We need our own flange-mount AC servo motor for the feed axes of mid-size machine tools. Builders already have the drives and the mounting plates, so it has to drop in. Plan on 12,000 a year. It's a mid-priced product: cost matters, but not at the price of field failures. It should give 10 N m at 2,500 rpm (2.6 kW), 25 N m for short peaks, and run up to 3,000 rpm. The drive supplies three-phase 220 V, 10 A continuous and 28 A peak. It expects eight poles and a 17-bit absolute encoder. No holding brake.

The mounting face is the usual 130 mm square one: 110 h7 pilot 5 mm high, four 9 mm holes on a 145 mm circle. The shaft is 22 h6 and ends 57 mm from the mounting face, with a 6 x 6 x 40 key 2.5 mm from the tip and an M6 thread 22 mm deep in the end. The customer's cables fit metal connectors with 22 mm barrels, four male pins for power and seven for feedback. They come from the flange side, as there's no room for them behind. Keep the motor within 285 mm behind the mounting face and 125 mm above the shaft axis, and under 13 kg so one person can hang it.

Belt pulleys pull up to 900 N across the shaft at the middle of the key, and couplings can put 300 N along it either way. It runs in 40 °C air on a metal plate about 400 mm square, with coolant splashing about, so IP65. A fitter must be able to change the encoder without taking the rotor out, and the shaft and key must arrive unmarked.

**Design reasoning**

**What the brief puts on the shaft and the winding**

The continuous point is 10 N m x 262 rad/s = 2.6 kW. The drive gives 10 A for it, so the motor needs 1.0 N m/A when hot, and a little more for its own drag.

The bearing centres are 16 and 198 mm behind the mounting face, and the 900 N acts 34.5 mm in front of it. The rear bearing takes 900 x 50.5 / 182 = 250 N and the front one 1,150 N.

**Torque from ten amps**

1. *Core size.* The stator is 122 mm outside, 74 mm in the bore and 100 mm long. The shear at the bore is 10 / (2π x 0.037² x 0.1) = 11.6 kPa. A 50 mm core would save length, but doubles that to 23 kPa and leaves less surface to shed the heat. The length limit allows 100 mm.

2. *One coil on each of twelve teeth.* A distributed winding would have to cross a pole pitch, 36 mm at mid-slot, at both ends. Coils round single teeth have short end turns, and a needle can wind them in place. Each has 96 turns of 0.67 mm wire. Over its enamel the wire takes 96 x 0.73² = 51 mm² of the 65 mm² beside a 3 mm needle lane. Four coils in parallel carry 2.5 A each, 7.1 A/mm².

3. *Voltage against torque.* I estimate 70 V between lines at 1,000 rpm: √3 x 70 / 105 = 1.16 N m/A cold, about 1.0 hot. More turns would give more torque per amp, but 3,000 rpm already needs 210 of the 220 V.

4. *Rotor.* Eight magnets in each of two rows are bonded to a laminated core, under glass-fibre bands. The air gap is 1 mm. Twelve teeth and eight poles cog every 15°, so the rows are offset by half of that, 7.5°. One lamination serves both rows: its key tongue is 3.75° off a pole, and the second pack is turned over.

**A body that carries heat and keeps coolant out**

5. *Extruded housing between two cast shields.* A one-piece cast pot would lose 2.8 mm of wall a side to 1° of draft over 162 mm. An extrusion has no draft. The 129 mm round body leaves 1.5 mm beside the 13 mm heads of M8 mounting screws.

6. *Stator shrunk in, with no dowel.* The fit is 0.2 mm, and about 0.06 mm is left at 115 °C. Hoop stress is then 70,000 x 0.06 / 122 = 34 MPa, which in a 3.6 mm wall gives 2 MPa on the core. At a friction of 0.1 that holds over 400 N m, against 25.

7. *Heat.* Copper loss is 3 x 10² x 0.3 Ω = 90 W cold and 130 W hot. With iron and friction I estimate 240 W, and a winding at up to 135 °C. Hence electrical steel, PPS mouldings and bearing grease for 150 °C.

8. *Sealing.* O-rings of 1.5 mm cord are squeezed 0.35 mm at the three spigots. Flat gaskets lie under the connectors. The shaft seal is FKM, as its lip runs too hot for nitrile.

**Shaft and bearings**

9. *Shaft of C45.* The weakest section is the inner end of the keyway, taken as an 18.5 mm round. Bending is 18 N m / 622 mm³ = 29 MPa and peak torsion 20 MPa, together 45 MPa before the notch factor. Even a notch factor of 3 gives 135 MPa, against about 250 MPa for C45 in reversed bending.

10. *The front bearing locates.* A 6206 (19.5 kN) lasts (19.5 / 1.15)³ million turns, 32,000 h at 2,500 rpm. With 300 N of pull and the preload added, a cautious equivalent load of 1.55 kN gives 13,000 h. Hot, the aluminium seat opens by about 0.05 mm and its 0.02 mm press is lost, so a steel plate clamps the outer ring.

11. *The rear bearing floats.* Housing and shaft grow differently, so the 6204 slides in its seat. A wave washer preloads both bearings with 140 N/mm x 1.1 mm = 155 N, and an O-ring keeps the outer ring from creeping.

**Encoder and cables at the back**

12. *Encoder behind the rear shield, under its own cover.* Inside the motor it would save length, but changing it would mean opening the motor. The bought unit is rated for 120 °C, because the case runs hot. Its hub sits on the shaft's 9 mm tail, and a flexible tether stops its body from turning.

13. *Two connector seats.* Power sits on the rear shield and feedback on the cover, so neither set of leads crosses the bearing web. The elbows face the flange. Their barrel axes are 32.9 mm apart, which leaves room for plugs up to 32 mm across.

14. *Phase leads.* A ring-shaped board joins the 24 coil ends. Three leads plug into its header, and a moulded guard shuts their slack off from the shaft. The earth lead has a screw of its own.

**How the pieces are made**

- Shields and cover: die-cast A380, with mostly 1° of draft outside, cored pockets, and 0.5 mm of stock on turned faces.
- Housing: 6063-T6 extrusion, bored and tapped. All eight rails run its full length; the four without screws are hollow.
- Laminations: 4.8 million a year, so progressive dies. Half-shears lock the sheets into packs; a pierced end sheet starts each pack.
- Shaft: turned, knurled on the core seat, milled, hardened at the seal land, ground.
- Insulators, wedges and lead guard: moulded PPS-GF40. Shipping cap: moulded LDPE. Winding board: FR4.
- Slot liners: die-cut PET. Gaskets: die-cut nitrile.
- Bearing plate: stamped S355. Balance rings: turned 6061-T6.
- Bought: bearings, seals, magnets, encoder, connectors, header and plug, wire, standard parts.

**Order of assembly**

1. Fit insulators and liners to the stator pack, wind, push in the wedges. Solder on the board, screw down the guard, varnish.
2. Put the housing, at 160 °C, over the stator.
3. Build the rotor: first balance ring, two packs pressed on the knurl, magnets, second ring, bands. Balance it and press on the rear bearing.
4. Clamp the front bearing in its shield, press the rotor through, and fit the retaining ring from the front.
5. Guide the front end into the stator and tighten four M6 screws.
6. Push in the winding plug, close the rear shield, press in the shaft seal.
7. Fit and zero the encoder, plug it in, close the cover. Add key, rating plate and cap.

For service, four M4 screws free the cover. The encoder's plug, hub screw and two tether screws are then in reach.

**Check against the brief**

The model below doesn't yet have the class F liners, FKM seals, hot-surface sign, stronger wave washer or extra turns named here. The first three must be in before release; the washer and the turns wait for the buyer's answers, and release waits with them.

- 10 N m at 2,500 rpm in 40 °C air: missed by estimate, to be tested. Ten amps at 1.0 N m/A leave no margin, and iron and friction take 110 W / 262 rad/s = 0.4 N m, which leaves 9.6. Five more turns a coil would give 10 x 101 / 96 - 0.4 = 10.1, too close to trust before a test of torque and heat. They also need 221 V at 3,000 rpm: can the buyer's drives weaken the field there, or will 9.6 N m do?
- 25 N m peak: to be tested. 28 A gives 28 N m before saturation.
- 3,000 rpm: to be tested. Only 10 V is left to drive current, so torque there will be small. The buyer must say what is needed, as more takes field weakening.
- 900 N across: met for strength, 135 of 250 MPa. Bearing life isn't shown: 13,000 h leaves out the grease, whose life near 115 °C must be worked out, and the buyer must name the hours. Hot, the front outer ring may shift in about 0.03 mm of play; a hot run must show whether the seat needs a steel sleeve.
- 300 N along: met for strength, both ways; the shaft's shoulder takes the pull and the plate's 2 kN clamp the push. A rearward push over 155 N beats the preload and moves the shaft by the front bearing's end play. The washer must press with over 300 N, and bearing life be reworked, unless the buyer can allow that.
- Length behind the face: met, 256 of 285 mm. Height above the axis: met, 112.4 of 125 mm.
- Mass: estimated at 11.5 kg, to be weighed.
- Mounting face (pilot 110 h7 x 5, four 9 mm holes on 145), shaft end (22 h6, 57 mm out, key 6 x 6 x 40, M6 x 22), connectors (22 mm barrels, four and seven male pins), eight poles, no brake: met.
- Encoder: 17-bit absolute, but the buyer must give the drives' protocol and pin order. Its 120 °C limit is 5 °C above the estimated case, so measure it at full load; if it runs hotter, it needs a higher rating.
- IP65: to be tested. The narrowest gasket land is about 2 mm, and nitrile ages above 100 °C while the case may reach 115 °C. Gaskets and O-rings must be FKM, like the shaft seal.
- Encoder change: met. Shaft protection: to be tested in the carton. The cap covers the key and 48 of the 50 mm of 22 mm shaft, but only its grip holds it on.
- Cost: not costed; the price at 12,000 a year must be worked out.

The weakest piece for heat is the slot liner. PET film is good for about 130 °C in long service and the winding may reach 135 °C, so full-load life needs a test. The liner must become a class F laminate of aramid paper and polyester film, which costs more. All connector pins are taken, so there is no winding sensor; the drive must limit heat by current and time.

At 115 °C the case burns a hand. Builders must be told to guard the motor wherever people can reach it, and it needs a hot-surface sign by the cover's screws for the fitter.

design.py (build123d, millimetres) builds the pieces and their assembly, and ends with product, the parts list, where each made piece names the folder of its shop programs. Its other words: bodies: what moves as one, the first standing still; joins: how the copies of a body hold; joints: a tree, each at 0 in the pose drawn; loose: taken away before the rest moves; flexible: thin and springy; cables: drawn only; order: each copy with the way it comes from, and how far; show: about six seconds of the product at work; stands: false if it is held, hung or bolted down; mounted: what a wall, door or bench holds; in_place: wound, tied or threaded where it sits; yearly: how many are made in a year; spec: the ratings, loads, sizes and flows of such a product; drives: what moves each axis. Part 1 of 2:

FILE: design.py
"""130 mm flange AC servo motor: 220 V, 8 poles, 10 N m at 2,500 rpm, 17-bit absolute encoder.

The pieces are drawn about the shaft: Z is the distance behind the mounting face, Y is up,
and X points to the right as seen from the rear.
"""
import functools
import math

from build123d import *


# Mounting face: the 130 frame's standard, pilot 110 h7, four holes of 9 on a circle of 145
FRAME, FRAME_CORNER = 130, 18
PILOT_D, PILOT_H = 109.98, 5
MOUNT_CIRCLE, MOUNT_HOLE = 145, 9
EAR = 12
RECESS_D, HUB_D = 99, 55
RIBS, RIB_W, RIB_TOP, POCKET_FLOOR = 8, 7.5, -4, 1

# Outline of the body, and its joints along the axis
BODY_D, RAIL_IN, RAIL_OUT = 129, 17, 42.5
HOUSING_FRONT, HOUSING_REAR, SHIELD_REAR, COVER_REAR = 17, 179, 212, 256
BODY_SCREW_AT, BODY_SCREW_L, M6_CLEAR = (36, 59), 25, 6.6
NOTCH_W, NOTCH_DEPTH = 12.4, 7
LUG, LONG_LUG = 10, 30
CUP_D, COVER_D = 125, 90
FINS, FIN_PITCH, FIN_R, FIN_W = 5, 5.5, 50.5, 2.6
FIN_GROUPS = (135, 225, 315)

# Die castings
STOCK, DRAFT, CORE_DRAFT, FLOOR_R = 0.5, 1, 2, 1
WEB, INNER_RIB, LUG_FLOOR, RAIL_WALL = 3.5, 3, 3.5, 2.5
RAIL_PIN, EAR_PINS = (37.3, 52.4), [(-45.5, 60), (47, 60)]  # core pins in the thickest places

# Housing bores, spigots and their O-rings
FRONT_BORE, STATOR_D, REAR_BORE, EXTRUDED_BORE, COVER_BORE = 123, 122, 121, 119.5, 84
SPIGOT_L, SPIGOT_PLAY, SPIGOT_WALL = 6, 0.08, 2.8
CORD, GLAND_DEPTH, GLAND_W, GLAND_FROM = 1.5, 1.15, 2.1, 1.5
LEAD_IN = 0.5
BODY_THREAD, BODY_DRILL, RAIL_VOID = 17, 21, 8

# The housing goes over the stator at 160 C. At 115 C, its hottest in use, 0.06 of the fit is left, which holds over 400 N m
SHRINK = 0.2

# Both cores are of 0.5 electrical steel; the die presses each sheet's half-shears into the sheet before, and counts a pack to its height +-0.5
SHEET, INTERLOCK_D, INTERLOCK_H, INTERLOCK_FIT = 0.5, 2, 0.3, 0.02
CORE_STEEL = "electrical steel M400-50A"

# Stator: twelve teeth with one needle-wound coil each
STACK_FRONT, STACK_L = 50, 100
STACK_REAR, SHEETS = STACK_FRONT + STACK_L, round(STACK_L / SHEET)
TEETH, STATOR_BORE, TOOTH_W = 12, 74, 10.5
SHOE_TIP, SHOE_ROOT, SLOT_FLOOR, SLOT_MOUTH, SLOT_R = 38.3, 39.8, 53, 3, 0.5
# Three radial slots take an insulator's pegs: they centre and clock it, however much the moulding has shrunk
PEG_CIRCLE, PEG_SLOT_W, PEG_SLOT_L, TOOTH_LOCK_R = 114, 3, 4, 45
# The 2 mm needle has a lane as wide as the slot's mouth; the wire, 0.73 over its enamel, takes 51 of the 65 mm2 beside it
TURNS, WIRE, COIL_FROM, COIL_TO, NEEDLE_LANE = 96, 0.67, 40.2, 52.5, SLOT_MOUTH

LINER, LINER_GAP, LINER_OVER = 0.25, 0.05, 3.4
WEDGE_L, WEDGE_W, WEDGE_BACK, WEDGE_BLADE, WEDGE_DEPTH, WEDGE_PLAY, WEDGE_NOSE = 120, 7, 40.5, 2, 13.5, 0.1, 4
INSULATOR_D, INSULATOR_PLATE, INSULATOR_WALL, INSULATOR_PLAY = 119, 2, 1.8, 0.15
TOOTH_CAP, WALL_H, INSULATOR_H, BOSS_CORE, BOSS_PILOT = 5, 12.5, 16, 5.5, 9

# Each coil's ends are wrapped on two pins of the rear insulator; the board comes down on two pilots before it meets them
TERMINAL_AT, TERMINAL_D, TERMINAL_L, TERMINAL_SUNK, TERMINAL_FIT, TERMINAL_HOLE = (55.2, 7.5), 1.2, 12.5, 6, 0.05, 1.5
BOARD_PILOT_D, BOARD_PILOT_H, BOARD_PILOT_HOLE = 2.5, 6, 2.7
BOARD_D, BOARD_BORE, BOARD_T, BOARD_SCREW_CIRCLE, BOARD_HOLE, BOARD_SCREW_L = 118, 78, 1.6, 112, 3.2, 9.5
BOARD_Z = STACK_REAR + INSULATOR_H
BOARD_TOP = BOARD_Z + BOARD_T

# The phase leads plug into a header on the board, and lie in a guard whose tube reaches over the rear bearing's boss
HEADER_R, HEADER_ANGLE, HEADER_PITCH, HEADER_PIN, HEADER_HOLE = 44.5, 300, 5.7, 1.5, 1.8
WINDING_PLUG_SIZE, HEADER_H, HEADER_WALL, HEADER_PLAY = (7, 17, 11), 8, 1, 0.05
GUARD_BORE, GUARD_RIM, GUARD_WALL, GUARD_TUBE_END, GUARD_RIM_END, GUARD_PLAY = 58.4, 102, 1.6, 191, 182, 0.2
SLEEVE_D = 3.2

# Rotor: two packs, each with a row of eight crowned magnets, offset against cogging; the magnets end short of the lowest pack
PACK_L, MAGNET_L = STACK_L / 2, 49
PACK_SHEETS = round(PACK_L / SHEET)
POLES, ROTOR_D, SKEW = 8, 72, 7.5
MAGNET_SEAT, MAGNET_W, MAGNET_T, MAGNET_EDGE = 31.2, 22, 4.5, 1.6
NIB_D, ROTOR_HOLE, ROTOR_HOLE_CIRCLE, TONGUE_PLAY = 68.4, 4, 50, 0.2
# The balance rings go on at 200 C, with 0.06 of play, and shrink wherever the packs end
RING_D, RING_STEP_D, RING_T, RING_BORE = 70, 52, 6, 36
KEY_ANGLE = -12

# Shaft end: 22 h6 with a DIN 6885 key 6 x 6 x 40 and an M6 centre thread
SHAFT_D, SHAFT_TIP, SHAFT_SHOULDER, SEAL_LAND = 21.99, -57, -7, 25
KEY_W, KEY_L, KEY_FROM_TIP, KEYWAY_DEPTH, TIP_THREAD = 6, 40, 2.5, 3.5, 22
CORE_SEAT, COLLAR_D, COLLAR_W, NECK_D, TONGUE_DEPTH = 36, 40, 4, 26, 3
# The core seat has a straight knurl, and is drawn over its crests: they bite 0.04 to 0.14 into a punched bore of 36 +-0.05
BEARING_FIT, CORE_FIT, KEY_FIT = 0.01, 0.09, 0.03
TAIL_D, ENCODER_SEAT, ENCODER_SHOULDER, SHAFT_END, TAIL_THREAD = 12, 9, 214, 230, 10

# Bearings 6206 and 6204 (bore, outside, width), lip seal 25 x 45 x 7, DIN 471 ring
FRONT_BEARING, FRONT_BEARING_Z, FRONT_SEAT = (30, 62, 16), 8, 61.98  # seat 62 N7
REAR_BEARING, REAR_BEARING_Z, REAR_BOSS_END = (20, 47, 14), 191, 188
SEAL_D = 45
SEAL_W, SEAL_FLOOR = 7, 2.5
SHAFT_CLIP = (28.6, 1.5, 1.6)  # groove diameter, ring and groove width
# The front outer ring stands proud of its boss, so that the plate clamps it against the shoulder with 2 kN and more
CLAMP_W, CLAMP_R, CLAMP_T, CLAMP_NIP, CLAMP_CIRCLE, CLAMP_BOSS, CLAMP_SCREW_L = 68, 8, 3, 0.2, 74, 8, 10
FRONT_BEARING_END = FRONT_BEARING_Z + FRONT_BEARING[2]
FRONT_BOSS_END = FRONT_BEARING_END - CLAMP_NIP
# The rear outer ring slides in an O-ring, which keeps it from creeping; four waves of 140 N/mm preload both bearings with 155 N
CREEP_RING_Z, CREEP_GLAND = REAR_BEARING_Z + REAR_BEARING[2] / 2, 1.3
WAVES, WAVE_FREE, WAVE_GAP, WAVE_PRESS = 4, 2.6, 1.5, 0.2
REAR_FLOOR = REAR_BEARING_Z + REAR_BEARING[2] + WAVE_GAP

# Encoder and its cover
ENCODER_D, ENCODER_Z, ENCODER_L, HUB_END = 48, 215, 35, 238
TETHER_CIRCLE, TETHER_T, SOCKET_ANGLE = 60, 0.3, 135
# The encoder rides on the shaft; its tether is a gimbal of spring strip, 300 to 600 N/mm across the axis and 2 N/mm along it
GIMBAL_D, GIMBAL_W, TETHER_W, TETHER_BORE, TETHER_SLOT, ENCODER_BOSS_D, ENCODER_BOSS_H = 51, 2.5, 9, 24, (5.4, 3.4), 36, 1
COVER_SCREW_CIRCLE, COVER_EAR, COVER_WALL = 100, 6, 3.5
EARTH_AT = (44, 135)  # radius and angle
EARTH_Z, EARTH_BOSS = 195, 8

# Elbow connectors with 22 mm barrels, on 28 mm square bases
POWER_AT, ENCODER_PLUG_AT = (0, 72, 196), (31, 61, 228)
PAD_W = 32
BASE_W, BASE_T, BASE_SCREWS, COLLAR, GASKET, GASKET_SQUEEZED = 28, 3, 22, (27.4, 10.5), 1, 0.85
ELBOW_H, ELBOW_D, MOUTH_D, MOUTH_REACH, NOSE_L = 26, 27, 22, 45.5, 20
ELBOW_BACK, ELBOW_NECK, NECK_RING, FLUTE_D, SEAM = 15, 25, 13, 6.6, 0.6
PAD_WAY, TOWER_WAY = (9.4, 24, 3, 17), (11, 23, 3, 44)  # width, length, corner, depth
TOWER_NECK, SEAT_T, PAD_CORE = 17, 5.5, 7.4
POWER_TIP, SIGNAL_TIP, PIN_FLOOR, PIN_TAIL = 41, 43, 31, 14
POWER_PINS = {"earth": (0, -5), "U": (4.2, -1.4), "V": (0, 4.2), "W": (-4.2, -1.4)}
SIGNAL_PINS = [(0, 0)] + [(5.7 * math.sin(math.radians(a)), 5.7 * math.cos(math.radians(a))) for a in range(0, 360, 60)]

# Shipping cap and rating plate
CAP_D, CAP_L, CAP_WALL, RIDGE_W, RIDGE_H = 26, 51, 1.5, 9.6, 16
PLATE, PLATE_Z = (70, 20, 0.2, 2), 98

UP = (Align.CENTER, Align.CENTER, Align.MIN)
DOWN = (Align.CENTER, Align.CENTER, Align.MAX)


def lean(height, angle=DRAFT):
    """What a wall loses to its draft over a height."""
    return height * math.tan(math.radians(angle))


def polar(r, angle):
    return r * math.cos(math.radians(angle)), r * math.sin(math.radians(angle))


def turned(point, angle):
    x, y = point
    c, s = polar(1, angle)
    return x * c - y * s, x * s + y * c


BODY_SCREWS = [turned(BODY_SCREW_AT, a) for a in range(0, 360, 90)]
FREE_RAILS = [(-x, y) for x, y in BODY_SCREWS]
MOUNT_HOLES = [polar(MOUNT_CIRCLE / 2, a) for a in range(45, 360, 90)]
COVER_SCREWS = [polar(COVER_SCREW_CIRCLE / 2, a) for a in range(0, 360, 90)]
TETHER_SCREWS = [polar(TETHER_CIRCLE / 2, a) for a in (0, 180)]
BASE_HOLES = [(x * BASE_SCREWS / 2, y * BASE_SCREWS / 2) for x in (-1, 1) for y in (-1, 1)]
TOOTH_ANGLES = [i * 360 / TEETH for i in range(TEETH)]
SLOT_ANGLES = [a + 180 / TEETH for a in TOOTH_ANGLES]
PEG_ANGLES = (90, 210, 330)
PEGS = [polar(PEG_CIRCLE / 2, a) for a in PEG_ANGLES]
BOARD_SCREWS = [polar(BOARD_SCREW_CIRCLE / 2, a) for a in (30, 150, 270)]
BOARD_PILOTS = [polar(BOARD_SCREW_CIRCLE / 2, a) for a in (90, 210)]
COIL_PINS = [(TERMINAL_AT[0], side * TERMINAL_AT[1]) for side in (-1, 1)]
TERMINALS = [turned(pin, a) for a in TOOTH_ANGLES for pin in COIL_PINS]
HEADER_PINS = {phase: (0, i * HEADER_PITCH) for i, phase in enumerate("UVW", -1)}
HEADER_PADS = {phase: turned((HEADER_R, y), HEADER_ANGLE) for phase, (_, y) in HEADER_PINS.items()}
STATOR_LOCKS = [polar(TOOTH_LOCK_R if i % 2 else PEG_CIRCLE / 2, a) for i, a in enumerate(TOOTH_ANGLES)]
POLE_ANGLES = [90 + SKEW / 2 + i * 360 / POLES for i in range(POLES)]
CLAMP_ANGLE = 180 / RIBS
CLAMP_SCREWS = [polar(CLAMP_CIRCLE / 2, CLAMP_ANGLE + a) for a in range(0, 360, 90)]
M3_HOLE, M4_HOLE, M4_CLEAR = (3, 0.5, 7, 9), (4, 0.7, 9, 11.5), 4.5  # size, pitch, thread, drilled


# ---------------------------------------------------------------- sketches

def half_section(points, rounds=None):
    """A section of (radius, z) corners to revolve about Z; rounds: {corner's number: radius}."""
    with BuildSketch(Plane.XZ) as sketch:
        Polygon(*points, align=None)
        for corner, radius in (rounds or {}).items():
            fillet(sketch.vertices().sort_by_distance((*points[corner], 0))[0], radius)
    return sketch.sketch


def body_outline(z):
    """The round body with its eight flat rails."""
    with BuildSketch(Plane.XY.offset(z)) as sketch:
        Circle(BODY_D / 2)
        with PolarLocations((RAIL_IN + RAIL_OUT) / 2, 4):
            Rectangle(RAIL_OUT - RAIL_IN, FRAME)
        fillet(sketch.vertices(), 0.8)
    return sketch.sketch


def drafted(sketch, height, angle=DRAFT):
    """A sketch drawn out along Z, its sides leaning in."""
    with BuildPart() as prisms:
        for face in sketch.faces():
            with BuildPart() as prism:
                extrude(face, amount=height, dir=(0, 0, 1))
                draft(prism.faces().filter_by(Plane.XY, reverse=True), Plane(face.center(), z_dir=(0, 0, height)), angle)
    return prisms.part


def pockets_of(sketch, depth):
    """Cored pockets with rounded floors."""
    with BuildPart() as pockets:
        add(drafted(sketch, depth, CORE_DRAFT))
        fillet(pockets.edges().group_by(Axis.Z)[0 if depth < 0 else -1], FLOOR_R)
    return pockets.part


def spigot(bore, face, way):
    """The turned outside of a spigot with its O-ring gland, from the joint face to its end."""
    r, floor = (bore - SPIGOT_PLAY) / 2, bore / 2 - GLAND_DEPTH
    along = [(r, 0), (r, GLAND_FROM), (floor, GLAND_FROM), (floor, GLAND_FROM + GLAND_W), (r, GLAND_FROM + GLAND_W),
             (r, SPIGOT_L - LEAD_IN), (r - LEAD_IN, SPIGOT_L)]
    return [(x, face + way * z) for x, z in along]


def rail_core(z, reach):
    """The pocket that keeps the walls of a cast rail even, out to x = reach; it opens against the end of the housing."""
    with BuildSketch(Plane.XY.offset(z)) as pocket:
        with Locations((math.copysign(RAIL_IN + RAIL_WALL, reach), FRAME / 2 - RAIL_WALL)):
            Rectangle(abs(reach) - RAIL_IN - RAIL_WALL, 20, align=(Align.MIN if reach > 0 else Align.MAX, Align.MAX))
        Circle(FRONT_BORE / 2 + 1, mode=Mode.SUBTRACT)
        fillet(pocket.vertices(), 1.2)
    return pocket.sketch


def connector_seat(at):
    """The plane of a connector's seat; its normal points up."""
    return Plane(origin=at, x_dir=(1, 0, 0), z_dir=(0, 1, 0))


def lead_way(at, width, length, corner, depth):
    """The cored way for the leads under a connector."""
    with BuildPart() as way:
        with BuildSketch(connector_seat(at).offset(2 * STOCK + 1)):
            RectangleRounded(width, length, corner)
        extrude(amount=-depth - 2 * STOCK - 1, taper=1.5)
    return way.part


def tapped(d, pitch, thread, drilled):
    """The room of a blind tapped hole that goes down from z = 0."""
    core = (d - pitch) / 2
    with BuildPart() as hole:
        revolve(half_section([(0, 0), (d / 2, 0), (d / 2, -thread), (core, -thread), (core, -drilled),
                              (0, -drilled - lean(core, 20))]), Axis.Z)
    return hole.part


# ---------------------------------------------------------------- front shield

FRONT_FACING = [(FRAME, 0), (PILOT_D / 2, 0), (PILOT_D / 2, LEAD_IN - PILOT_H), (PILOT_D / 2 - LEAD_IN, -PILOT_H),
                (SEAL_D / 2 + LEAD_IN, -PILOT_H), (SEAL_D / 2, LEAD_IN - PILOT_H), (SEAL_D / 2, SEAL_FLOOR)]
SEAL_STOP_D, BEARING_STOP_D = 42, 55
FRONT_BORING = [(FRONT_SEAT / 2 + LEAD_IN, FRONT_BOSS_END), (FRONT_SEAT / 2, FRONT_BOSS_END - LEAD_IN), (FRONT_SEAT / 2, FRONT_BEARING_Z),
                (SEAL_STOP_D / 2, FRONT_BEARING_Z), (SEAL_STOP_D / 2, SEAL_FLOOR)]


def front_cores():
    """The pockets behind the rails, the ears and the ribs"""
    joint, floor = HOUSING_FRONT + STOCK, POCKET_FLOOR + WEB
    with BuildPart() as cores:
        with PolarLocations(0, 4):
            for reach in (BODY_SCREW_AT[0] - NOTCH_W / 2 - RAIL_WALL, RAIL_WALL - RAIL_OUT):
                add(drafted(rail_core(joint, reach), floor - 1 - joint, 1.5))
            with Locations((*RAIL_PIN, joint)):
                Cone(1.45, 1.7, joint - NOTCH_DEPTH - LUG_FLOOR, align=DOWN)
            with Locations(*[(x, y, EAR) for x, y in EAR_PINS]):
                Cone(2, 2.4, EAR - floor, align=DOWN)
        with BuildSketch(Plane.XY.offset(joint)):
            with PolarLocations(BODY_D / 2 - 0.2, 4, start_angle=45):
                SlotOverall(7, 3.6, rotation=90)
        extrude(amount=floor - joint, taper=CORE_DRAFT)
        with BuildSketch(Plane.XY.offset(FRONT_BEARING_Z + 1)):
            with PolarLocations(45, RIBS):
                SlotOverall(15.6, 3.8)
            with PolarLocations(27.3, RIBS):
                SlotOverall(4.8, 3.6)
        slots = extrude(amount=-FRONT_BEARING_Z - 2, taper=3)
        fillet(slots.edges().group_by(Axis.Z)[0], FLOOR_R)
    return cores.part


@functools.cache
def front_shield_casting():
    top, web_back, spigot_end = -PILOT_H - STOCK, POCKET_FLOOR + WEB, HOUSING_FRONT + SPIGOT_L
    pilot, seal, seat, boss = PILOT_D / 2 + STOCK, SEAL_D / 2 - STOCK, FRONT_BEARING[1] / 2 - STOCK, FRONT_BEARING[1] / 2 + 4.7
    outside, inside, stop = FRONT_BORE / 2 + STOCK, FRONT_BORE / 2 - SPIGOT_WALL, SEAL_STOP_D / 2 - STOCK
    relief, boss_h = BEARING_STOP_D / 2, FRONT_BOSS_END + STOCK - HOUSING_FRONT
    with BuildPart() as shield:
        with BuildSketch(Plane.XY.offset(EAR), mode=Mode.PRIVATE) as flange:
            RectangleRounded(FRAME, FRAME, FRAME_CORNER)
        add(drafted(flange.sketch, -EAR - STOCK))
        add(drafted(body_outline(EAR), HOUSING_FRONT - EAR + STOCK))
        # pilot and spigot
        revolve(half_section([(0, top), (pilot, top), (pilot + lean(PILOT_H, CORE_DRAFT), 0), (pilot, EAR),
                              (outside + lean(SPIGOT_L, CORE_DRAFT), EAR), (outside, spigot_end + STOCK), (0, spigot_end + STOCK)]), Axis.Z)
        # room for the end windings, the bearing boss, and the pockets between its ribs
        revolve(half_section([(0, HOUSING_FRONT), (inside, HOUSING_FRONT), (inside + lean(SPIGOT_L + 1, CORE_DRAFT), spigot_end + 1),
                              (0, spigot_end + 1)]), Axis.Z, mode=Mode.SUBTRACT)
        revolve(half_section([(0, HOUSING_FRONT), (boss, HOUSING_FRONT), (boss - lean(FRONT_BOSS_END - HOUSING_FRONT, CORE_DRAFT), FRONT_BOSS_END + STOCK),
                              (0, FRONT_BOSS_END + STOCK)]), Axis.Z)
        with Locations(*[(x, y, HOUSING_FRONT) for x, y in CLAMP_SCREWS]):
            Cone(CLAMP_BOSS / 2, CLAMP_BOSS / 2 - lean(boss_h, CORE_DRAFT), boss_h, align=UP)
        with BuildSketch(Plane.XY.offset(HOUSING_FRONT), mode=Mode.PRIVATE) as between_ribs:
            Circle(inside)
            Circle(boss, mode=Mode.SUBTRACT)
            with Locations(*CLAMP_SCREWS):
                Circle(CLAMP_BOSS / 2, mode=Mode.SUBTRACT)
            with PolarLocations(0, RIBS // 2, start_angle=180 / RIBS, angular_range=180):
                Rectangle(FRAME, INNER_RIB, mode=Mode.SUBTRACT)
            fillet(between_ribs.vertices(), 2)
        add(pockets_of(between_ribs.sketch, web_back - HOUSING_FRONT), mode=Mode.SUBTRACT)
        # cored bores for the seal and the bearing
        revolve(half_section([(0, top), (seal, top), (seal - lean(SEAL_W, CORE_DRAFT), SEAL_FLOOR - STOCK), (stop - 0.2, SEAL_FLOOR - STOCK),
                              (stop, web_back), (relief - 0.2, web_back), (relief, FRONT_BEARING_Z + STOCK),
                              (seat - lean(FRONT_BOSS_END - FRONT_BEARING_Z), FRONT_BEARING_Z + STOCK),
                              (seat, FRONT_BOSS_END + STOCK), (0, FRONT_BOSS_END + STOCK)], {5: 1}), Axis.Z, mode=Mode.SUBTRACT)
        # front recess, with a pocket between each two ribs
        revolve(half_section([(HUB_D / 2, top), (RECESS_D / 2, top), (RECESS_D / 2 - 0.2, RIB_TOP), (HUB_D / 2 + 0.2, RIB_TOP)], {2: 0.6, 3: 0.6}),
                Axis.Z, mode=Mode.SUBTRACT)
        with BuildSketch(Plane.XY.offset(RIB_TOP)) as pockets:
            Circle(RECESS_D / 2 - 0.9)
            Circle(HUB_D / 2 + 1, mode=Mode.SUBTRACT)
            with PolarLocations(0, RIBS // 2, angular_range=180):
                Rectangle(RECESS_D, RIB_W, mode=Mode.SUBTRACT)
            fillet(pockets.vertices(), 3.5)
        extrude(amount=POCKET_FLOOR - RIB_TOP, taper=6, mode=Mode.SUBTRACT)
        fillet(shield.edges().filter_by_position(Axis.Z, POCKET_FLOOR - 0.01, POCKET_FLOOR + 0.01), 1.5)
        # notches for the heads of the body screws
        with BuildSketch(Plane.XY.offset(-STOCK)):
            with PolarLocations(0, 4):
                with Locations((BODY_SCREW_AT[0], BODY_SCREW_AT[1] + NOTCH_W / 2)):
                    SlotCenterToCenter(NOTCH_W, NOTCH_W, rotation=90)
        extrude(amount=NOTCH_DEPTH + STOCK, taper=CORE_DRAFT, mode=Mode.SUBTRACT)
        add(front_cores(), mode=Mode.SUBTRACT)
        # cored leads of the holes
        with Locations(*[(x, y, -STOCK) for x, y in MOUNT_HOLES]):
            Cone(MOUNT_HOLE / 2 - 0.3, MOUNT_HOLE / 2 - 0.3 - lean(EAR, CORE_DRAFT), EAR + STOCK, align=UP, mode=Mode.SUBTRACT)
        with Locations(*[(x, y, NOTCH_DEPTH) for x, y in BODY_SCREWS]):
            Cone(M6_CLEAR / 2 - 0.3 - lean(LUG, CORE_DRAFT), M6_CLEAR / 2 - 0.3, HOUSING_FRONT + STOCK - NOTCH_DEPTH, align=UP, mode=Mode.SUBTRACT)
        with Locations(*[(x, y, FRONT_BOSS_END + STOCK) for x, y in CLAMP_SCREWS]):
            Cone(1.25, 1.25 + lean(CLAMP_BOSS, CORE_DRAFT), CLAMP_BOSS, align=DOWN, mode=Mode.SUBTRACT)
    return shield.part


def make_front_shield():
    spigot_end = HOUSING_FRONT + SPIGOT_L
    with BuildPart() as shield:
        add(front_shield_casting())
        revolve(half_section([*FRONT_FACING, (0, SEAL_FLOOR), (0, -10), (FRAME, -10)]), Axis.Z, mode=Mode.SUBTRACT)
        revolve(half_section([(FRAME, HOUSING_FRONT), *spigot(FRONT_BORE, HOUSING_FRONT, 1), (50, spigot_end), (50, FRONT_BOSS_END),
                              *FRONT_BORING, (0, SEAL_FLOOR), (0, 40), (FRAME, 40)]), Axis.Z, mode=Mode.SUBTRACT)
        with Locations(*[(x, y, FRONT_BOSS_END) for x, y in CLAMP_SCREWS]):
            add(tapped(*M4_HOLE), mode=Mode.SUBTRACT)
        with Locations(*MOUNT_HOLES):
            Hole(MOUNT_HOLE / 2)
        with Locations(*BODY_SCREWS):
            Hole(M6_CLEAR / 2)
    return shield.part


CLAMP_HOLES = [polar(CLAMP_CIRCLE / 2, a) for a in range(45, 360, 90)]


def make_bearing_plate():
    """It clamps the front bearing's outer ring"""
    with BuildPart() as plate:
        with BuildSketch():
            RectangleRounded(CLAMP_W, CLAMP_W, CLAMP_R)
        extrude(amount=CLAMP_T)
        Hole(BEARING_STOP_D / 2)
        with Locations(*CLAMP_HOLES):
            Hole(M4_CLEAR / 2)
    return plate.part


# ---------------------------------------------------------------- housing

HOUSING_BORING = [(FRONT_BORE / 2 + LEAD_IN, HOUSING_FRONT), (FRONT_BORE / 2, HOUSING_FRONT + 2 * LEAD_IN), (FRONT_BORE / 2, STACK_FRONT - 4),
                  ((STATOR_D - SHRINK) / 2, STACK_FRONT - 2), ((STATOR_D - SHRINK) / 2, STACK_REAR), (REAR_BORE / 2, STACK_REAR),
                  (REAR_BORE / 2, HOUSING_REAR - 2 * LEAD_IN), (REAR_BORE / 2 + LEAD_IN, HOUSING_REAR)]


def housing_section():
    """The extruded section; the four rails without a screw are hollow."""
    with BuildSketch(Plane.XY.offset(HOUSING_FRONT)) as section:
        add(body_outline(0))
        Circle(EXTRUDED_BORE / 2, mode=Mode.SUBTRACT)
        with Locations(*FREE_RAILS):
            Circle(RAIL_VOID / 2, mode=Mode.SUBTRACT)
    return section.sketch


def make_housing():
    with BuildPart() as housing:
        extrude(housing_section(), amount=HOUSING_REAR - HOUSING_FRONT)
        revolve(half_section([(0, HOUSING_FRONT), *HOUSING_BORING, (0, HOUSING_REAR)]), Axis.Z, mode=Mode.SUBTRACT)
        with Locations(*[Location((x, y, HOUSING_FRONT), (180, 0, 0)) for x, y in BODY_SCREWS], *[(x, y, HOUSING_REAR) for x, y in BODY_SCREWS]):
            add(tapped(6, 1, BODY_THREAD, BODY_DRILL), mode=Mode.SUBTRACT)
    return housing.part


# ---------------------------------------------------------------- rear shield

REAR_WEB, REAR_RIB_TOP, REAR_HOLE, REAR_SLIDE_FIT = 208, 198, 16, 0.02
REAR_BORING = [((REAR_BEARING[1] + REAR_SLIDE_FIT) / 2 + LEAD_IN, REAR_BOSS_END), ((REAR_BEARING[1] + REAR_SLIDE_FIT) / 2, REAR_BOSS_END + LEAD_IN),
               ((REAR_BEARING[1] + REAR_SLIDE_FIT) / 2, REAR_FLOOR)]


def rear_lug_cores():
    """The pockets in the lugs"""
    face = HOUSING_REAR - STOCK
    with BuildPart() as cores:
        for angle, length in ((0, LUG), (90, LONG_LUG), (180, LUG), (270, LUG)):
            with Locations(Rot(0, 0, angle)):
                add(drafted(rail_core(face, BODY_SCREW_AT[0] - 5), LUG - LUG_FLOOR, CORE_DRAFT))
                add(drafted(rail_core(face, RAIL_WALL - RAIL_OUT), length - LUG_FLOOR, 1.5))
                with Locations((*RAIL_PIN, face)):
                    Cone(1.7, 1.45, LUG - LUG_FLOOR, align=UP)
    return cores.part


@functools.cache
def rear_shield_casting():
    face, back = HOUSING_REAR - STOCK, SHIELD_REAR + STOCK
    front, end = HOUSING_REAR - SPIGOT_L - STOCK, SHIELD_REAR + SPIGOT_L + STOCK
    inside, seat, boss = REAR_BORE / 2 - SPIGOT_WALL, REAR_BEARING[1] / 2 - STOCK, REAR_BEARING[1] / 2 + 4.7
    ring, outside, wall = COVER_BORE / 2 + STOCK, REAR_BORE / 2 + STOCK, inside - lean(REAR_RIB_TOP - front)
    with BuildPart() as shield:
        add(drafted(body_outline(face), LUG + STOCK))
        # spigot, cup and the cover's spigot
        revolve(half_section([(0, front), (outside, front), (outside + lean(SPIGOT_L, CORE_DRAFT), face), (CUP_D / 2 + lean(back - face), face),
                              (CUP_D / 2, back), (ring + lean(SPIGOT_L, CORE_DRAFT), back), (ring, end), (ring - 4, end),
                              (ring - 4.5, SHIELD_REAR), (0, SHIELD_REAR)], {8: 1}), Axis.Z)
        with BuildSketch(Plane.XY.offset(face)) as long_lug:
            with Locations((-FRAME / 2, -RAIL_OUT)):
                Rectangle(FRAME / 4, RAIL_OUT - RAIL_IN, align=(Align.MIN, Align.MIN))
            fillet(long_lug.vertices(), 0.8)
        extrude(amount=LONG_LUG + STOCK, taper=DRAFT)
        # pad of the power connector, bridged to the two top lugs
        with BuildSketch(Plane.XY.offset(face)):
            with Locations((0, POWER_AT[1] + 2 * STOCK)):
                RectangleRounded(PAD_W + 0.6, 19, 1.5, align=(Align.CENTER, Align.MAX))
        extrude(amount=back - face, taper=DRAFT)
        with BuildSketch(Plane.XY.offset(face)):
            with Locations((0, FRAME / 2)):
                Rectangle(2 * RAIL_IN + 4, 10, align=(Align.CENTER, Align.MAX))
        extrude(amount=LUG + STOCK, taper=DRAFT)
        # room for the leads, the bearing boss, and the pockets between its ribs and the screw bosses
        revolve(half_section([(0, front), (inside, front), (wall, REAR_RIB_TOP), (0, REAR_RIB_TOP)]), Axis.Z, mode=Mode.SUBTRACT)
        revolve(half_section([(0, REAR_BOSS_END), (boss - lean(REAR_RIB_TOP - REAR_BOSS_END, CORE_DRAFT), REAR_BOSS_END), (boss, REAR_RIB_TOP),
                              (0, REAR_RIB_TOP)]), Axis.Z)
        with BuildSketch(Plane.XY.offset(REAR_RIB_TOP), mode=Mode.PRIVATE) as between_ribs:
            Circle(wall)
            Circle(boss, mode=Mode.SUBTRACT)
            with PolarLocations(0, 2, start_angle=45, angular_range=180):
                Rectangle(FRAME, INNER_RIB, mode=Mode.SUBTRACT)
            with PolarLocations(COVER_SCREW_CIRCLE / 2 + 4, 4):
                SlotCenterToCenter(8, 7, mode=Mode.SUBTRACT)
            with PolarLocations(TETHER_CIRCLE / 2 - 2, 2):
                SlotCenterToCenter(4, 6, mode=Mode.SUBTRACT)
            with Locations(polar(*EARTH_AT)):
                Circle(EARTH_BOSS / 2, mode=Mode.SUBTRACT)
            fillet(between_ribs.vertices(), 2)
        add(pockets_of(between_ribs.sketch, REAR_WEB - REAR_RIB_TOP), mode=Mode.SUBTRACT)
        with Locations((*polar(*EARTH_AT), REAR_RIB_TOP)):
            Cone(EARTH_BOSS / 2 - 0.2, EARTH_BOSS / 2, REAR_RIB_TOP - EARTH_Z + STOCK, align=DOWN)
        revolve(half_section([(0, REAR_BOSS_END), (seat, REAR_BOSS_END), (seat - lean(REAR_FLOOR - REAR_BOSS_END), REAR_FLOOR - STOCK),
                              (REAR_HOLE / 2 + 8, REAR_FLOOR - STOCK), (REAR_HOLE / 2 + 7.5, REAR_FLOOR + 1), (REAR_HOLE / 2 + 0.3, REAR_FLOOR + 1),
                              (REAR_HOLE / 2, SHIELD_REAR), (0, SHIELD_REAR)]), Axis.Z, mode=Mode.SUBTRACT)
        add(lead_way(POWER_AT, *PAD_WAY), mode=Mode.SUBTRACT)
        # the pad is cored from the rear, under its screw holes
        with BuildSketch(Plane.XY.offset(back)):
            with Locations(*[(side * (PAD_W + PAD_WAY[0]) / 4, POWER_AT[1] - SEAT_T) for side in (-1, 1)]):
                RectangleRounded(PAD_CORE, PAD_CORE, 1.5, align=(Align.CENTER, Align.MAX))
        extrude(amount=face + INNER_RIB + 1 - back, taper=DRAFT, mode=Mode.SUBTRACT)
        # cored leads of the screw holes
        with Locations(*[(x, y, face) for x, y in BODY_SCREWS]):
            Cone(M6_CLEAR / 2 - 0.3, M6_CLEAR / 2 - 0.3 - lean(LUG, CORE_DRAFT), LUG + STOCK, align=UP, mode=Mode.SUBTRACT)
        add(rear_lug_cores(), mode=Mode.SUBTRACT)
    return shield.part


def make_rear_shield():
    front, end = HOUSING_REAR - SPIGOT_L, SHIELD_REAR + SPIGOT_L
    with BuildPart() as shield:
        add(rear_shield_casting())
        revolve(half_section([(FRAME, HOUSING_REAR), *spigot(REAR_BORE, HOUSING_REAR, -1), (50, front), (50, REAR_BOSS_END),
                              *REAR_BORING, (0, REAR_FLOOR), (0, front - 5), (FRAME, front - 5)]), Axis.Z, mode=Mode.SUBTRACT)
        revolve(half_section([(FRAME, SHIELD_REAR), *spigot(COVER_BORE, SHIELD_REAR, 1), (0, end), (0, end + 5), (FRAME, end + 5)]),
                Axis.Z, mode=Mode.SUBTRACT)
        # gland of the ring that keeps the bearing from creeping
        with Locations((0, 0, CREEP_RING_Z)):
            Cylinder(REAR_BEARING[1] / 2 + CREEP_GLAND, GLAND_W, mode=Mode.SUBTRACT)
        with Locations(*[(x, y, HOUSING_REAR + LUG) for x, y in BODY_SCREWS]):
            Hole(M6_CLEAR / 2)
        with Locations(*[(x, y, SHIELD_REAR) for x, y in COVER_SCREWS]):
            add(tapped(*M4_HOLE), mode=Mode.SUBTRACT)
        with Locations(*[(x, y, SHIELD_REAR) for x, y in TETHER_SCREWS]):
            add(tapped(*M3_HOLE), mode=Mode.SUBTRACT)
        # the earth point is faced and stays bare
        with Locations(Location((*polar(*EARTH_AT), EARTH_Z), (180, 0, 0))):
            Cylinder(EARTH_BOSS / 2 + 1, 2 * STOCK, align=UP, mode=Mode.SUBTRACT)
            add(tapped(*M4_HOLE), mode=Mode.SUBTRACT)
        with Locations(connector_seat(POWER_AT)):
            Box(2 * PAD_W, 2 * PAD_W, 5, align=UP, mode=Mode.SUBTRACT)
            with Locations(*BASE_HOLES):
                Hole(M3_HOLE[0] / 2, SEAT_T + 2)
    return shield.part


# ---------------------------------------------------------------- encoder cover

COVER_BORING = [(COVER_BORE / 2 + LEAD_IN, SHIELD_REAR), (COVER_BORE / 2, SHIELD_REAR + 2 * LEAD_IN), (COVER_BORE / 2, SHIELD_REAR + SPIGOT_L + 1)]


@functools.cache
def encoder_cover_casting():
    face = SHIELD_REAR - STOCK
    length, inside = COVER_REAR - face, COVER_BORE / 2 - STOCK
    x, seat, z = ENCODER_PLUG_AT
    with BuildPart() as cover:
        revolve(half_section([(0, face), (COVER_D / 2 + lean(length), face), (COVER_D / 2, COVER_REAR), (0, COVER_REAR)], {2: 1}), Axis.Z)
        with BuildSketch(Plane.XY.offset(face)):
            for middle in FIN_GROUPS:
                with PolarLocations(FIN_R - 4, FINS, middle - FIN_PITCH * (FINS // 2), FIN_PITCH * FINS):
                    SlotOverall(9, FIN_W)
        extrude(amount=length - 1, taper=DRAFT / 2)
        # screw ears
        with BuildSketch(Plane.XY.offset(face)):
            with PolarLocations(COVER_SCREW_CIRCLE / 2 - 4, 4):
                SlotCenterToCenter(8, 11)
        extrude(amount=COVER_EAR + STOCK, taper=CORE_DRAFT)
        # tower of the feedback connector
        with BuildSketch(Plane.XY.offset(face), mode=Mode.PRIVATE) as tower:
            with Locations((x, seat + 2 * STOCK)):
                Rectangle(PAD_W + 0.6, SEAT_T + 1.5, align=(Align.CENTER, Align.MAX))
                Rectangle(TOWER_NECK + 0.6, seat - 10, align=(Align.CENTER, Align.MAX))
            fillet(tower.vertices(), 0.8)
        add(drafted(tower.sketch, z + PAD_W / 2 - face))
        revolve(half_section([(0, face), (inside, face), (inside - lean(length), COVER_REAR - COVER_WALL), (0, COVER_REAR - COVER_WALL)], {2: 2}),
                Axis.Z, mode=Mode.SUBTRACT)
        add(lead_way(ENCODER_PLUG_AT, *TOWER_WAY), mode=Mode.SUBTRACT)
    return cover.part


def make_encoder_cover():
    with BuildPart() as cover:
        add(encoder_cover_casting())
        revolve(half_section([(FRAME, SHIELD_REAR), *COVER_BORING, (0, COVER_BORING[-1][1]), (0, SHIELD_REAR - 5), (FRAME, SHIELD_REAR - 5)]),
                Axis.Z, mode=Mode.SUBTRACT)
        with Locations(*[(x, y, SHIELD_REAR + COVER_EAR) for x, y in COVER_SCREWS]):
            Hole(M4_CLEAR / 2)
        with Locations(connector_seat(ENCODER_PLUG_AT)):
            Box(2 * PAD_W, 2 * PAD_W, 5, align=UP, mode=Mode.SUBTRACT)
            with Locations(*BASE_HOLES):
                Hole(M3_HOLE[0] / 2, SEAT_T + 2)
    return cover.part


# ---------------------------------------------------------------- stator

def slot_corners(play=0):
    """(x, y, corner radius) of a slot that lies along +X, wider all round by play."""
    half, tooth, mouth, floor = 180 / TEETH, TOOTH_W / 2 - play, SLOT_MOUTH / 2 + play, SLOT_FLOOR + play
    side = [(STATOR_BORE / 2 - 2, -mouth, 0.5), (SHOE_TIP - play, -mouth, 0.5),
            (*turned((SHOE_ROOT - play, tooth), -half), SLOT_R), (*turned((floor, tooth), -half), SLOT_R)]
    return [*side, (floor / math.cos(math.radians(half)), 0, SLOT_R), *[(x, -y, r) for x, y, r in reversed(side)]]


def toothed_ring(outside, bore, play=0):
    with BuildSketch() as slot:
        Polygon(*[(x, y) for x, y, _ in slot_corners(play)], align=None)
        for x, y, radius in slot_corners(play):
            fillet(slot.vertices().sort_by_distance((x, y, 0))[0], radius)
    with BuildSketch() as ring:
        Circle(outside / 2)
        Circle(bore / 2, mode=Mode.SUBTRACT)
        with PolarLocations(0, TEETH, start_angle=SLOT_ANGLES[0]):
            add(slot.sketch, mode=Mode.SUBTRACT)
    return ring.sketch


def peg_slots():
    with BuildSketch() as slots:
        with PolarLocations(PEG_CIRCLE / 2, len(PEG_ANGLES), start_angle=PEG_ANGLES[0]):
            SlotOverall(PEG_SLOT_L, PEG_SLOT_W)
    return slots.sketch


def lamination(outline, holes, locks, end):
    """A sheet with a peg below and a pit above at each lock; a pack's end sheet is pierced there, which parts it from the pack before."""
    with BuildPart() as sheet:
        extrude(outline, amount=SHEET)
        extrude(holes, amount=SHEET, mode=Mode.SUBTRACT)
        with Locations(*locks):
            if end:
                Hole(INTERLOCK_D / 2)
            else:
                Cylinder((INTERLOCK_D + INTERLOCK_FIT) / 2, INTERLOCK_H, align=DOWN)
                with Locations((0, 0, SHEET)):
                    Cylinder(INTERLOCK_D / 2, INTERLOCK_H, align=DOWN, mode=Mode.SUBTRACT)
    return sheet.part


def make_stator_lamination():
    return lamination(toothed_ring(STATOR_D, STATOR_BORE), peg_slots(), STATOR_LOCKS, end=False)


def make_stator_end_lamination():
    return lamination(toothed_ring(STATOR_D, STATOR_BORE), peg_slots(), STATOR_LOCKS, end=True)


TOOTH_CAP_W = TOOTH_W - 2 * INSULATOR_PLAY - 0.1


def tooth_cap_cores():
    """The pockets that keep the walls of the insulator's tooth caps even."""
    with BuildPart() as cores:
        with BuildSketch():
            with PolarLocations((SHOE_ROOT + SLOT_FLOOR) / 2, TEETH):
                RectangleRounded(SLOT_FLOOR - SHOE_ROOT - 1, TOOTH_CAP_W - 2 * INSULATOR_WALL, 1)
        extrude(amount=TOOTH_CAP - INSULATOR_WALL, taper=DRAFT)
    return cores.part


def make_end_insulator():
    """Its slots are wider than the core's, and lead the liners in."""
    wall_in = SLOT_FLOOR + INSULATOR_PLAY + 0.15
    with BuildPart() as insulator:
        extrude(toothed_ring(INSULATOR_D, STATOR_BORE + 0.6, INSULATOR_PLAY), amount=INSULATOR_PLATE)
        # outer wall
        with BuildSketch(Plane.XY.offset(INSULATOR_PLATE)):
            RegularPolygon(wall_in + INSULATOR_WALL, TEETH, major_radius=False, rotation=SLOT_ANGLES[0])
        wall = extrude(amount=WALL_H - INSULATOR_PLATE, taper=DRAFT / 2, mode=Mode.PRIVATE)
        with BuildSketch(Plane.XY.offset(WALL_H)):
            RegularPolygon(wall_in, TEETH, major_radius=False, rotation=SLOT_ANGLES[0])
        add(wall - extrude(amount=INSULATOR_PLATE - WALL_H, taper=DRAFT / 2, mode=Mode.PRIVATE))
        # a rounded, hollow cap and an inner flange on each tooth
        with BuildSketch(Plane.YZ.offset(SHOE_ROOT - 1)) as cap:
            with Locations((0, INSULATOR_PLATE)):
                Rectangle(TOOTH_CAP_W, TOOTH_CAP - INSULATOR_PLATE, align=(Align.CENTER, Align.MIN))
            fillet(cap.vertices().group_by(Axis.Y)[-1], 1.4)
        tooth_cap = extrude(amount=SLOT_FLOOR - SHOE_ROOT + 2, mode=Mode.PRIVATE)
        with PolarLocations(0, TEETH):
            add(tooth_cap)
        with BuildSketch(Plane.XY.offset(INSULATOR_PLATE)):
            with PolarLocations(SHOE_ROOT - 1.4, TEETH):
                RectangleRounded(INSULATOR_WALL, TOOTH_W + 0.7, 0.5)
        extrude(amount=8.5, taper=DRAFT / 2)
        add(tooth_cap_cores(), mode=Mode.SUBTRACT)
        # bosses for the terminal pins
        with Locations(*[(x, y, INSULATOR_PLATE) for x, y in TERMINALS]):
            Cone(1.7, 1.6, WALL_H - INSULATOR_PLATE, align=UP)
        with Locations(*[(x, y, WALL_H) for x, y in TERMINALS]):
            Hole((TERMINAL_D - TERMINAL_FIT) / 2, TERMINAL_SUNK)
        # posts with the board's pilots
        with Locations(*[(x, y, INSULATOR_PLATE) for x, y in BOARD_PILOTS]):
            Cone(2, 1.85, INSULATOR_H - INSULATOR_PLATE, align=UP)
        pilot = half_section([(0, 0), (BOARD_PILOT_D / 2, 0), (BOARD_PILOT_D / 2 - 0.04, BOARD_PILOT_H - 2), (0.6, BOARD_PILOT_H), (0, BOARD_PILOT_H)])
        pilot = revolve(pilot, Axis.Z, mode=Mode.PRIVATE)
        with Locations(*[(x, y, INSULATOR_H) for x, y in BOARD_PILOTS]):
            add(pilot)
        # bosses for the board's screws, and pegs that enter the core
        with Locations(*[(x, y, INSULATOR_PLATE) for x, y in BOARD_SCREWS]):
            Cone(3.1, 2.95, INSULATOR_H - INSULATOR_PLATE, align=UP)
        with Locations(*BOARD_SCREWS):
            Cone(1.6, 1.5, BOSS_CORE, align=UP, mode=Mode.SUBTRACT)
            with Locations((0, 0, INSULATOR_H)):
                Cone(1.1, 1.2, BOSS_PILOT, align=DOWN, mode=Mode.SUBTRACT)
        with Locations(*PEGS):
            Cone(PEG_SLOT_W / 2 - 0.2, PEG_SLOT_W / 2 - 0.05, 2.5, align=DOWN)
    return insulator.part


def liner_path():
    """The corners of the liner's outer face, in a slot that lies along +X; its lips cover the tooth shoes up to the mouth."""
    half, side, floor = 180 / TEETH, TOOTH_W / 2 + LINER_GAP, SLOT_FLOOR - LINER_GAP
    leg = [(SHOE_TIP + LINER_GAP, -SLOT_MOUTH / 2 - LINER / 2), turned((SHOE_ROOT + LINER_GAP, side), -half), turned((floor, side), -half)]
    return [*leg, (floor / math.cos(math.radians(half)), 0), *[(x, -y) for x, y in reversed(leg)]]


LINER_L = STACK_L + 2 * LINER_OVER


def make_slot_liner():
    with BuildPart() as liner:
        with BuildSketch():
            with BuildLine():
                FilletPolyline(*liner_path(), radius=SLOT_R)
                offset(amount=LINER, side=Side.LEFT)
            make_face()
        extrude(amount=LINER_L)
    return liner.part


def on_liner_lip(y):
    """The x at which the wedge's head lies on the liner's lip."""
    (x0, y0), (x1, y1) = liner_path()[:2]
    slope = (x1 - x0) / (y0 - y1)
    return x0 + slope * (y + y0) + (LINER + WEDGE_PLAY) * math.hypot(1, slope)


def make_slot_wedge():
    """Pushed into the needle's lane after winding: its head shuts the slot's mouth, and its blade parts the two phases."""
    head = [(on_liner_lip(SLOT_MOUTH / 2), SLOT_MOUTH / 2), (on_liner_lip(WEDGE_W / 2), WEDGE_W / 2), (WEDGE_BACK, WEDGE_W / 2)]
    top, end = WEDGE_BACK + WEDGE_DEPTH, WEDGE_L / 2
    with BuildPart() as wedge:
        with BuildSketch():
            Polygon(*[(x, -y) for x, y in head], *reversed(head), align=None)
        extrude(amount=end, both=True)
        with BuildSketch(Plane.YZ.offset(WEDGE_BACK)):
            SlotOverall(WEDGE_L - 1, WEDGE_BLADE, rotation=90)
        extrude(amount=WEDGE_DEPTH, taper=0.6)
        # both ends are pointed
        with BuildSketch(Plane.YZ) as plan:
            Rectangle(WEDGE_W + WEDGE_NOSE, WEDGE_L)
            chamfer(plan.vertices(), WEDGE_NOSE)
        extrude(amount=top, mode=Mode.INTERSECT)
        with BuildSketch(Plane.XZ):
            for way in (-1, 1):
                Polygon(*[(top - WEDGE_NOSE / 2, way * end), (top + 1, way * end), (top + 1, way * (end - WEDGE_NOSE - 2))][::-way], align=None)
        extrude(amount=WEDGE_BLADE, both=True, mode=Mode.SUBTRACT)
    return wedge.part


COIL_WINDOW = (TOOTH_W + 2 * (LINER + LINER_GAP), STACK_L + 2 * TOOTH_CAP)


def coil_build(x):
    """The room for wire between the liner and the needle's lane."""
    return lean(x, 180 / TEETH) - NEEDLE_LANE / 2 / math.cos(math.pi / TEETH) - COIL_WINDOW[0] / 2


def make_coil():
    """The turns round a tooth that lies along +X."""
    with BuildPart() as coil:
        for x in (COIL_FROM, COIL_TO):
            with BuildSketch(Plane.YZ.offset(x)):
                RectangleRounded(*[size + 2 * coil_build(x) for size in COIL_WINDOW], coil_build(x) + 1.5)
        loft()
        with BuildSketch(Plane.YZ):
            RectangleRounded(*COIL_WINDOW, 1.5)
        extrude(amount=SLOT_FLOOR, mode=Mode.SUBTRACT)
    return coil.part


def make_winding_board():
    with BuildPart() as board:
        Cylinder(BOARD_D / 2, BOARD_T, align=UP)
        Hole(BOARD_BORE / 2)
        for places, d in ((BOARD_SCREWS, BOARD_HOLE), (BOARD_PILOTS, BOARD_PILOT_HOLE), (HEADER_PADS.values(), HEADER_HOLE), (TERMINALS, TERMINAL_HOLE)):
            with Locations(*places):
                Hole(d / 2)
    return board.part


HEADER_SIZE = [size + 2 * (HEADER_PLAY + HEADER_WALL) for size in WINDING_PLUG_SIZE[:2]]
GUARD_LUG = 7

def make_lead_guard():
    """A trough on the board: its tube shuts the leads off from the shaft, and its rim keeps them out of the rear shield's joint."""
    tube, rim, spigot_r, root = GUARD_BORE / 2, GUARD_RIM / 2, BOARD_BORE / 2 - GUARD_PLAY, GUARD_WALL + 0.1
    tube_h, rim_h = GUARD_TUBE_END - BOARD_TOP, GUARD_RIM_END - BOARD_TOP
    tube_lean, rim_lean = lean(tube_h, 0.6), lean(rim_h, 0.6)
    with BuildPart() as guard:
        revolve(half_section([(tube - tube_lean, 0), (spigot_r - 1.2, 0), (spigot_r - 1.1, -BOARD_T), (spigot_r - 0.3, -BOARD_T), (spigot_r, 0.3 - BOARD_T),
                              (spigot_r, 0), (rim + root, 0), (rim + root - rim_lean, rim_h), (rim + rim_lean, rim_h), (rim, GUARD_WALL),
                              (tube + root, GUARD_WALL), (tube + root - tube_lean, tube_h), (tube + LEAD_IN, tube_h), (tube, tube_h - LEAD_IN)],
                             {7: 0.5, 8: 0.5, 9: 0.5, 10: 0.8, 11: 0.5}), Axis.Z)
        with BuildSketch():
            with PolarLocations(BOARD_SCREW_CIRCLE / 2 - 1.5, len(BOARD_SCREWS), start_angle=30):
                RectangleRounded(GUARD_LUG + 1.5, GUARD_LUG, 2)
        extrude(amount=GUARD_WALL)
        with Locations(*BOARD_SCREWS):
            Hole(BOARD_HOLE / 2)
        # the window round the header clocks it
        with BuildSketch(Plane.XY.offset(-BOARD_T)):
            with PolarLocations(HEADER_R, 1, start_angle=HEADER_ANGLE):
                RectangleRounded(*[size + 2 * GUARD_PLAY for size in HEADER_SIZE], 0.5)
        extrude(amount=BOARD_T + GUARD_WALL + 1, mode=Mode.SUBTRACT)
    return guard.part


# ---------------------------------------------------------------- rotor

COLLAR_Z, SEAT_END = STACK_FRONT - RING_T, STACK_REAR + RING_T + 1
# A pack slides over the pilot, where the flared keyway finds its tongue, before it is pressed
CORE_PILOT, PILOT_END, FLARE_L, FLARE = 35.8, SEAT_END + 6, 3, 15
SEAL_LAND_END, REAR_SEAT_END = 4, REAR_BEARING_Z + REAR_BEARING[2] + 0.5
# (diameter, from, to) of each step, from the tip
SHAFT_STEPS = [(SHAFT_D, SHAFT_TIP, SHAFT_SHOULDER), (SEAL_LAND, SHAFT_SHOULDER, SEAL_LAND_END),
               (FRONT_BEARING[0] + BEARING_FIT, SEAL_LAND_END, FRONT_BEARING_END), (CORE_SEAT, FRONT_BEARING_END, COLLAR_Z - COLLAR_W),
               (COLLAR_D, COLLAR_Z - COLLAR_W, COLLAR_Z), (CORE_SEAT + CORE_FIT, COLLAR_Z, SEAT_END), (CORE_PILOT, SEAT_END, PILOT_END),
               (NECK_D, PILOT_END, REAR_BEARING_Z), (REAR_BEARING[0] + BEARING_FIT, REAR_BEARING_Z, REAR_SEAT_END), (TAIL_D, REAR_SEAT_END, ENCODER_SHOULDER),
               (ENCODER_SEAT - 0.01, ENCODER_SHOULDER, SHAFT_END)]
KEY_Z = SHAFT_TIP + KEY_FROM_TIP + KEY_L / 2
TONGUE_FROM, CENTRE_RIM = COLLAR_Z + 1, 1
TIP_HOLE, TAIL_HOLE = (6, 1, TIP_THREAD, TIP_THREAD + 4), (4, 0.7, TAIL_THREAD, TAIL_THREAD + 3)


def shaft_steps_outlined():
    """Each step with its (radius, z) corners; every outer corner has a lead-in."""
    sizes = [0, *[d for d, _, _ in SHAFT_STEPS], 0]
    for before, (d, start, end), after in zip(sizes, SHAFT_STEPS, sizes[2:]):
        head = [(d / 2 - LEAD_IN, start), (d / 2, start + LEAD_IN)] if before < d else [(d / 2, start)]
        foot = [(d / 2, end - LEAD_IN), (d / 2 - LEAD_IN, end)] if after < d else [(d / 2, end)]
        if 0 < d - after < 2 * LEAD_IN:  # a small step is a ramp
            foot = foot[:1]
        yield (d, start, end), head + foot


def make_shaft():
    with BuildPart() as shaft:
        revolve(half_section([(0, SHAFT_TIP), *[corner for _, corners in shaft_steps_outlined() for corner in corners], (0, SHAFT_END)]), Axis.Z)
        # groove for the retaining ring
        with BuildSketch(Plane.XY.offset(FRONT_BEARING_Z)):
            Circle(COLLAR_D / 2)
            Circle(SHAFT_CLIP[0] / 2, mode=Mode.SUBTRACT)
        extrude(amount=-SHAFT_CLIP[2], mode=Mode.SUBTRACT)
        with BuildSketch(Plane.ZX.offset(SHAFT_D / 2 - KEYWAY_DEPTH)):
            with Locations((KEY_Z, 0)):
                SlotOverall(KEY_L, KEY_W - KEY_FIT)
        extrude(amount=KEY_W, mode=Mode.SUBTRACT)
        # keyway for the tongues of the rotor laminations
        with BuildSketch(Plane.ZX.offset(CORE_SEAT / 2 - TONGUE_DEPTH)):
            with Locations(((TONGUE_FROM + PILOT_END + KEY_W) / 2, 0)):
                SlotOverall(PILOT_END + KEY_W - TONGUE_FROM, KEY_W)
            flared = KEY_W / 2 + lean(FLARE_L, FLARE)
            Polygon((PILOT_END - FLARE_L, -KEY_W / 2), (PILOT_END, -flared), (PILOT_END, flared), (PILOT_END - FLARE_L, KEY_W / 2), align=None)
        extrude(amount=KEY_W, mode=Mode.SUBTRACT)
        # centre threads, each with a 60 degree centre
        for end, hole in ((Location((0, 0, SHAFT_TIP), (180, 0, 0)), TIP_HOLE), (Location((0, 0, SHAFT_END)), TAIL_HOLE)):
            mouth = (hole[0] + CENTRE_RIM) / 2
            with Locations(end):
                add(tapped(*hole), mode=Mode.SUBTRACT)
                Cone(0, mouth, lean(mouth, 60), align=DOWN, mode=Mode.SUBTRACT)
    return shaft.part


ROTOR_HOLES = [polar(ROTOR_HOLE_CIRCLE / 2, a) for a in POLE_ANGLES]
ROTOR_LOCKS = [polar(ROTOR_HOLE_CIRCLE / 2, a + 180 / POLES) for a in POLE_ANGLES[::2]]


def rotor_outline():
    """Its tongue lies half the offset beside a pole: turned over, a pack gives the second row"""
    with BuildSketch() as outline:
        Circle(NIB_D / 2)
        with PolarLocations(MAGNET_SEAT + MAGNET_T, POLES, start_angle=POLE_ANGLES[0]):
            Rectangle(2 * MAGNET_T, MAGNET_W + 0.2, mode=Mode.SUBTRACT)
        Circle(CORE_SEAT / 2, mode=Mode.SUBTRACT)
        with Locations((0, CORE_SEAT / 2 - TONGUE_DEPTH + 0.3)):
            RectangleRounded(KEY_W - TONGUE_PLAY, 2 * TONGUE_DEPTH, 0.4, align=(Align.CENTER, Align.MIN))
    return outline.sketch


def rotor_holes():
    with BuildSketch() as holes:
        with Locations(*ROTOR_HOLES):
            Circle(ROTOR_HOLE / 2)
    return holes.sketch


def make_rotor_lamination():
    return lamination(rotor_outline(), rotor_holes(), ROTOR_LOCKS, end=False)


def make_rotor_end_lamination():
    return lamination(rotor_outline(), rotor_holes(), ROTOR_LOCKS, end=True)


def magnet_section():
    edge, side = MAGNET_SEAT + MAGNET_EDGE, MAGNET_W / 2
    with BuildSketch() as section:
        with BuildLine():
            Polyline((edge, side), (MAGNET_SEAT, side), (MAGNET_SEAT, -side), (edge, -side))
            ThreePointArc((edge, -side), (MAGNET_SEAT + MAGNET_T, 0), (edge, side))
        make_face()
    return section.sketch


def make_magnet():
    with BuildPart() as magnet:
        extrude(magnet_section(), amount=MAGNET_L)
    return magnet.part


def make_rotor_band():
    with BuildPart() as band:
        with BuildSketch():
            Circle(ROTOR_D / 2)
            Circle(NIB_D / 2 + 0.1, mode=Mode.SUBTRACT)
            with PolarLocations(0, POLES, start_angle=POLE_ANGLES[0]):
                add(magnet_section(), mode=Mode.SUBTRACT)
        extrude(amount=MAGNET_L)
    return band.part


# the step takes the balancing putty
RING_OUTSIDE = [(RING_STEP_D / 2 - LEAD_IN, RING_T), (RING_STEP_D / 2, RING_T - LEAD_IN), (RING_STEP_D / 2, RING_T / 2),
                (RING_D / 2 - LEAD_IN, RING_T / 2), (RING_D / 2, RING_T / 2 - LEAD_IN), (RING_D / 2, 0)]
RING_INSIDE = [(RING_BORE / 2 + LEAD_IN, RING_T), (RING_BORE / 2, RING_T - LEAD_IN), (RING_BORE / 2, LEAD_IN), (RING_BORE / 2 + LEAD_IN, 0)]


def make_balance_ring():
    with BuildPart() as ring:
        revolve(half_section([*RING_OUTSIDE, *reversed(RING_INSIDE)]), Axis.Z)
    return ring.part


# ---------------------------------------------------------------- cap, gasket and rating plate

CAP_STOP, CAP_RIB, CAP_GRIP = 1.5, 0.9, 0.35
CAP_END = SHAFT_TIP - CAP_STOP - CAP_WALL


def cap_outline(inset, z):
    """The sleeve with its ridge over the key, at the open end."""
    grow = lean(CAP_L, DRAFT / 2) - inset
    with BuildSketch(Plane.XY.offset(z)) as outline:
        Circle(CAP_D / 2 + grow)
        RectangleRounded(RIDGE_W + 2 * grow, RIDGE_H + grow, 2.5 - inset, align=(Align.CENTER, Align.MIN))
        fillet(outline.vertices().group_by(Axis.Y)[0], 0.3)
    return outline.sketch


def make_shipping_cap():
    mouth = CAP_END + CAP_L
    with BuildPart() as cap:
        add(drafted(cap_outline(0, mouth), -CAP_L, DRAFT / 2))
        fillet(cap.edges().group_by(Axis.Z)[0], 1)
        add(drafted(cap_outline(CAP_WALL, mouth), CAP_WALL - CAP_L, DRAFT / 2), mode=Mode.SUBTRACT)
        # three ribs grip the shaft, and three stops meet its tip
        with BuildSketch(Plane.XY.offset(SHAFT_TIP - CAP_STOP)):
            with PolarLocations(SHAFT_D / 2 + CAP_RIB - CAP_GRIP, 3, start_angle=30):
                Circle(CAP_RIB)
        extrude(amount=CAP_L / 3, taper=DRAFT / 2)
        with BuildSketch(Plane.XY.offset(SHAFT_TIP - CAP_STOP)):
            with PolarLocations(SHAFT_D / 2 - 1.2, 3, start_angle=30):
                Rectangle(4, 1)
        extrude(amount=CAP_STOP, taper=CORE_DRAFT)
    return cap.part
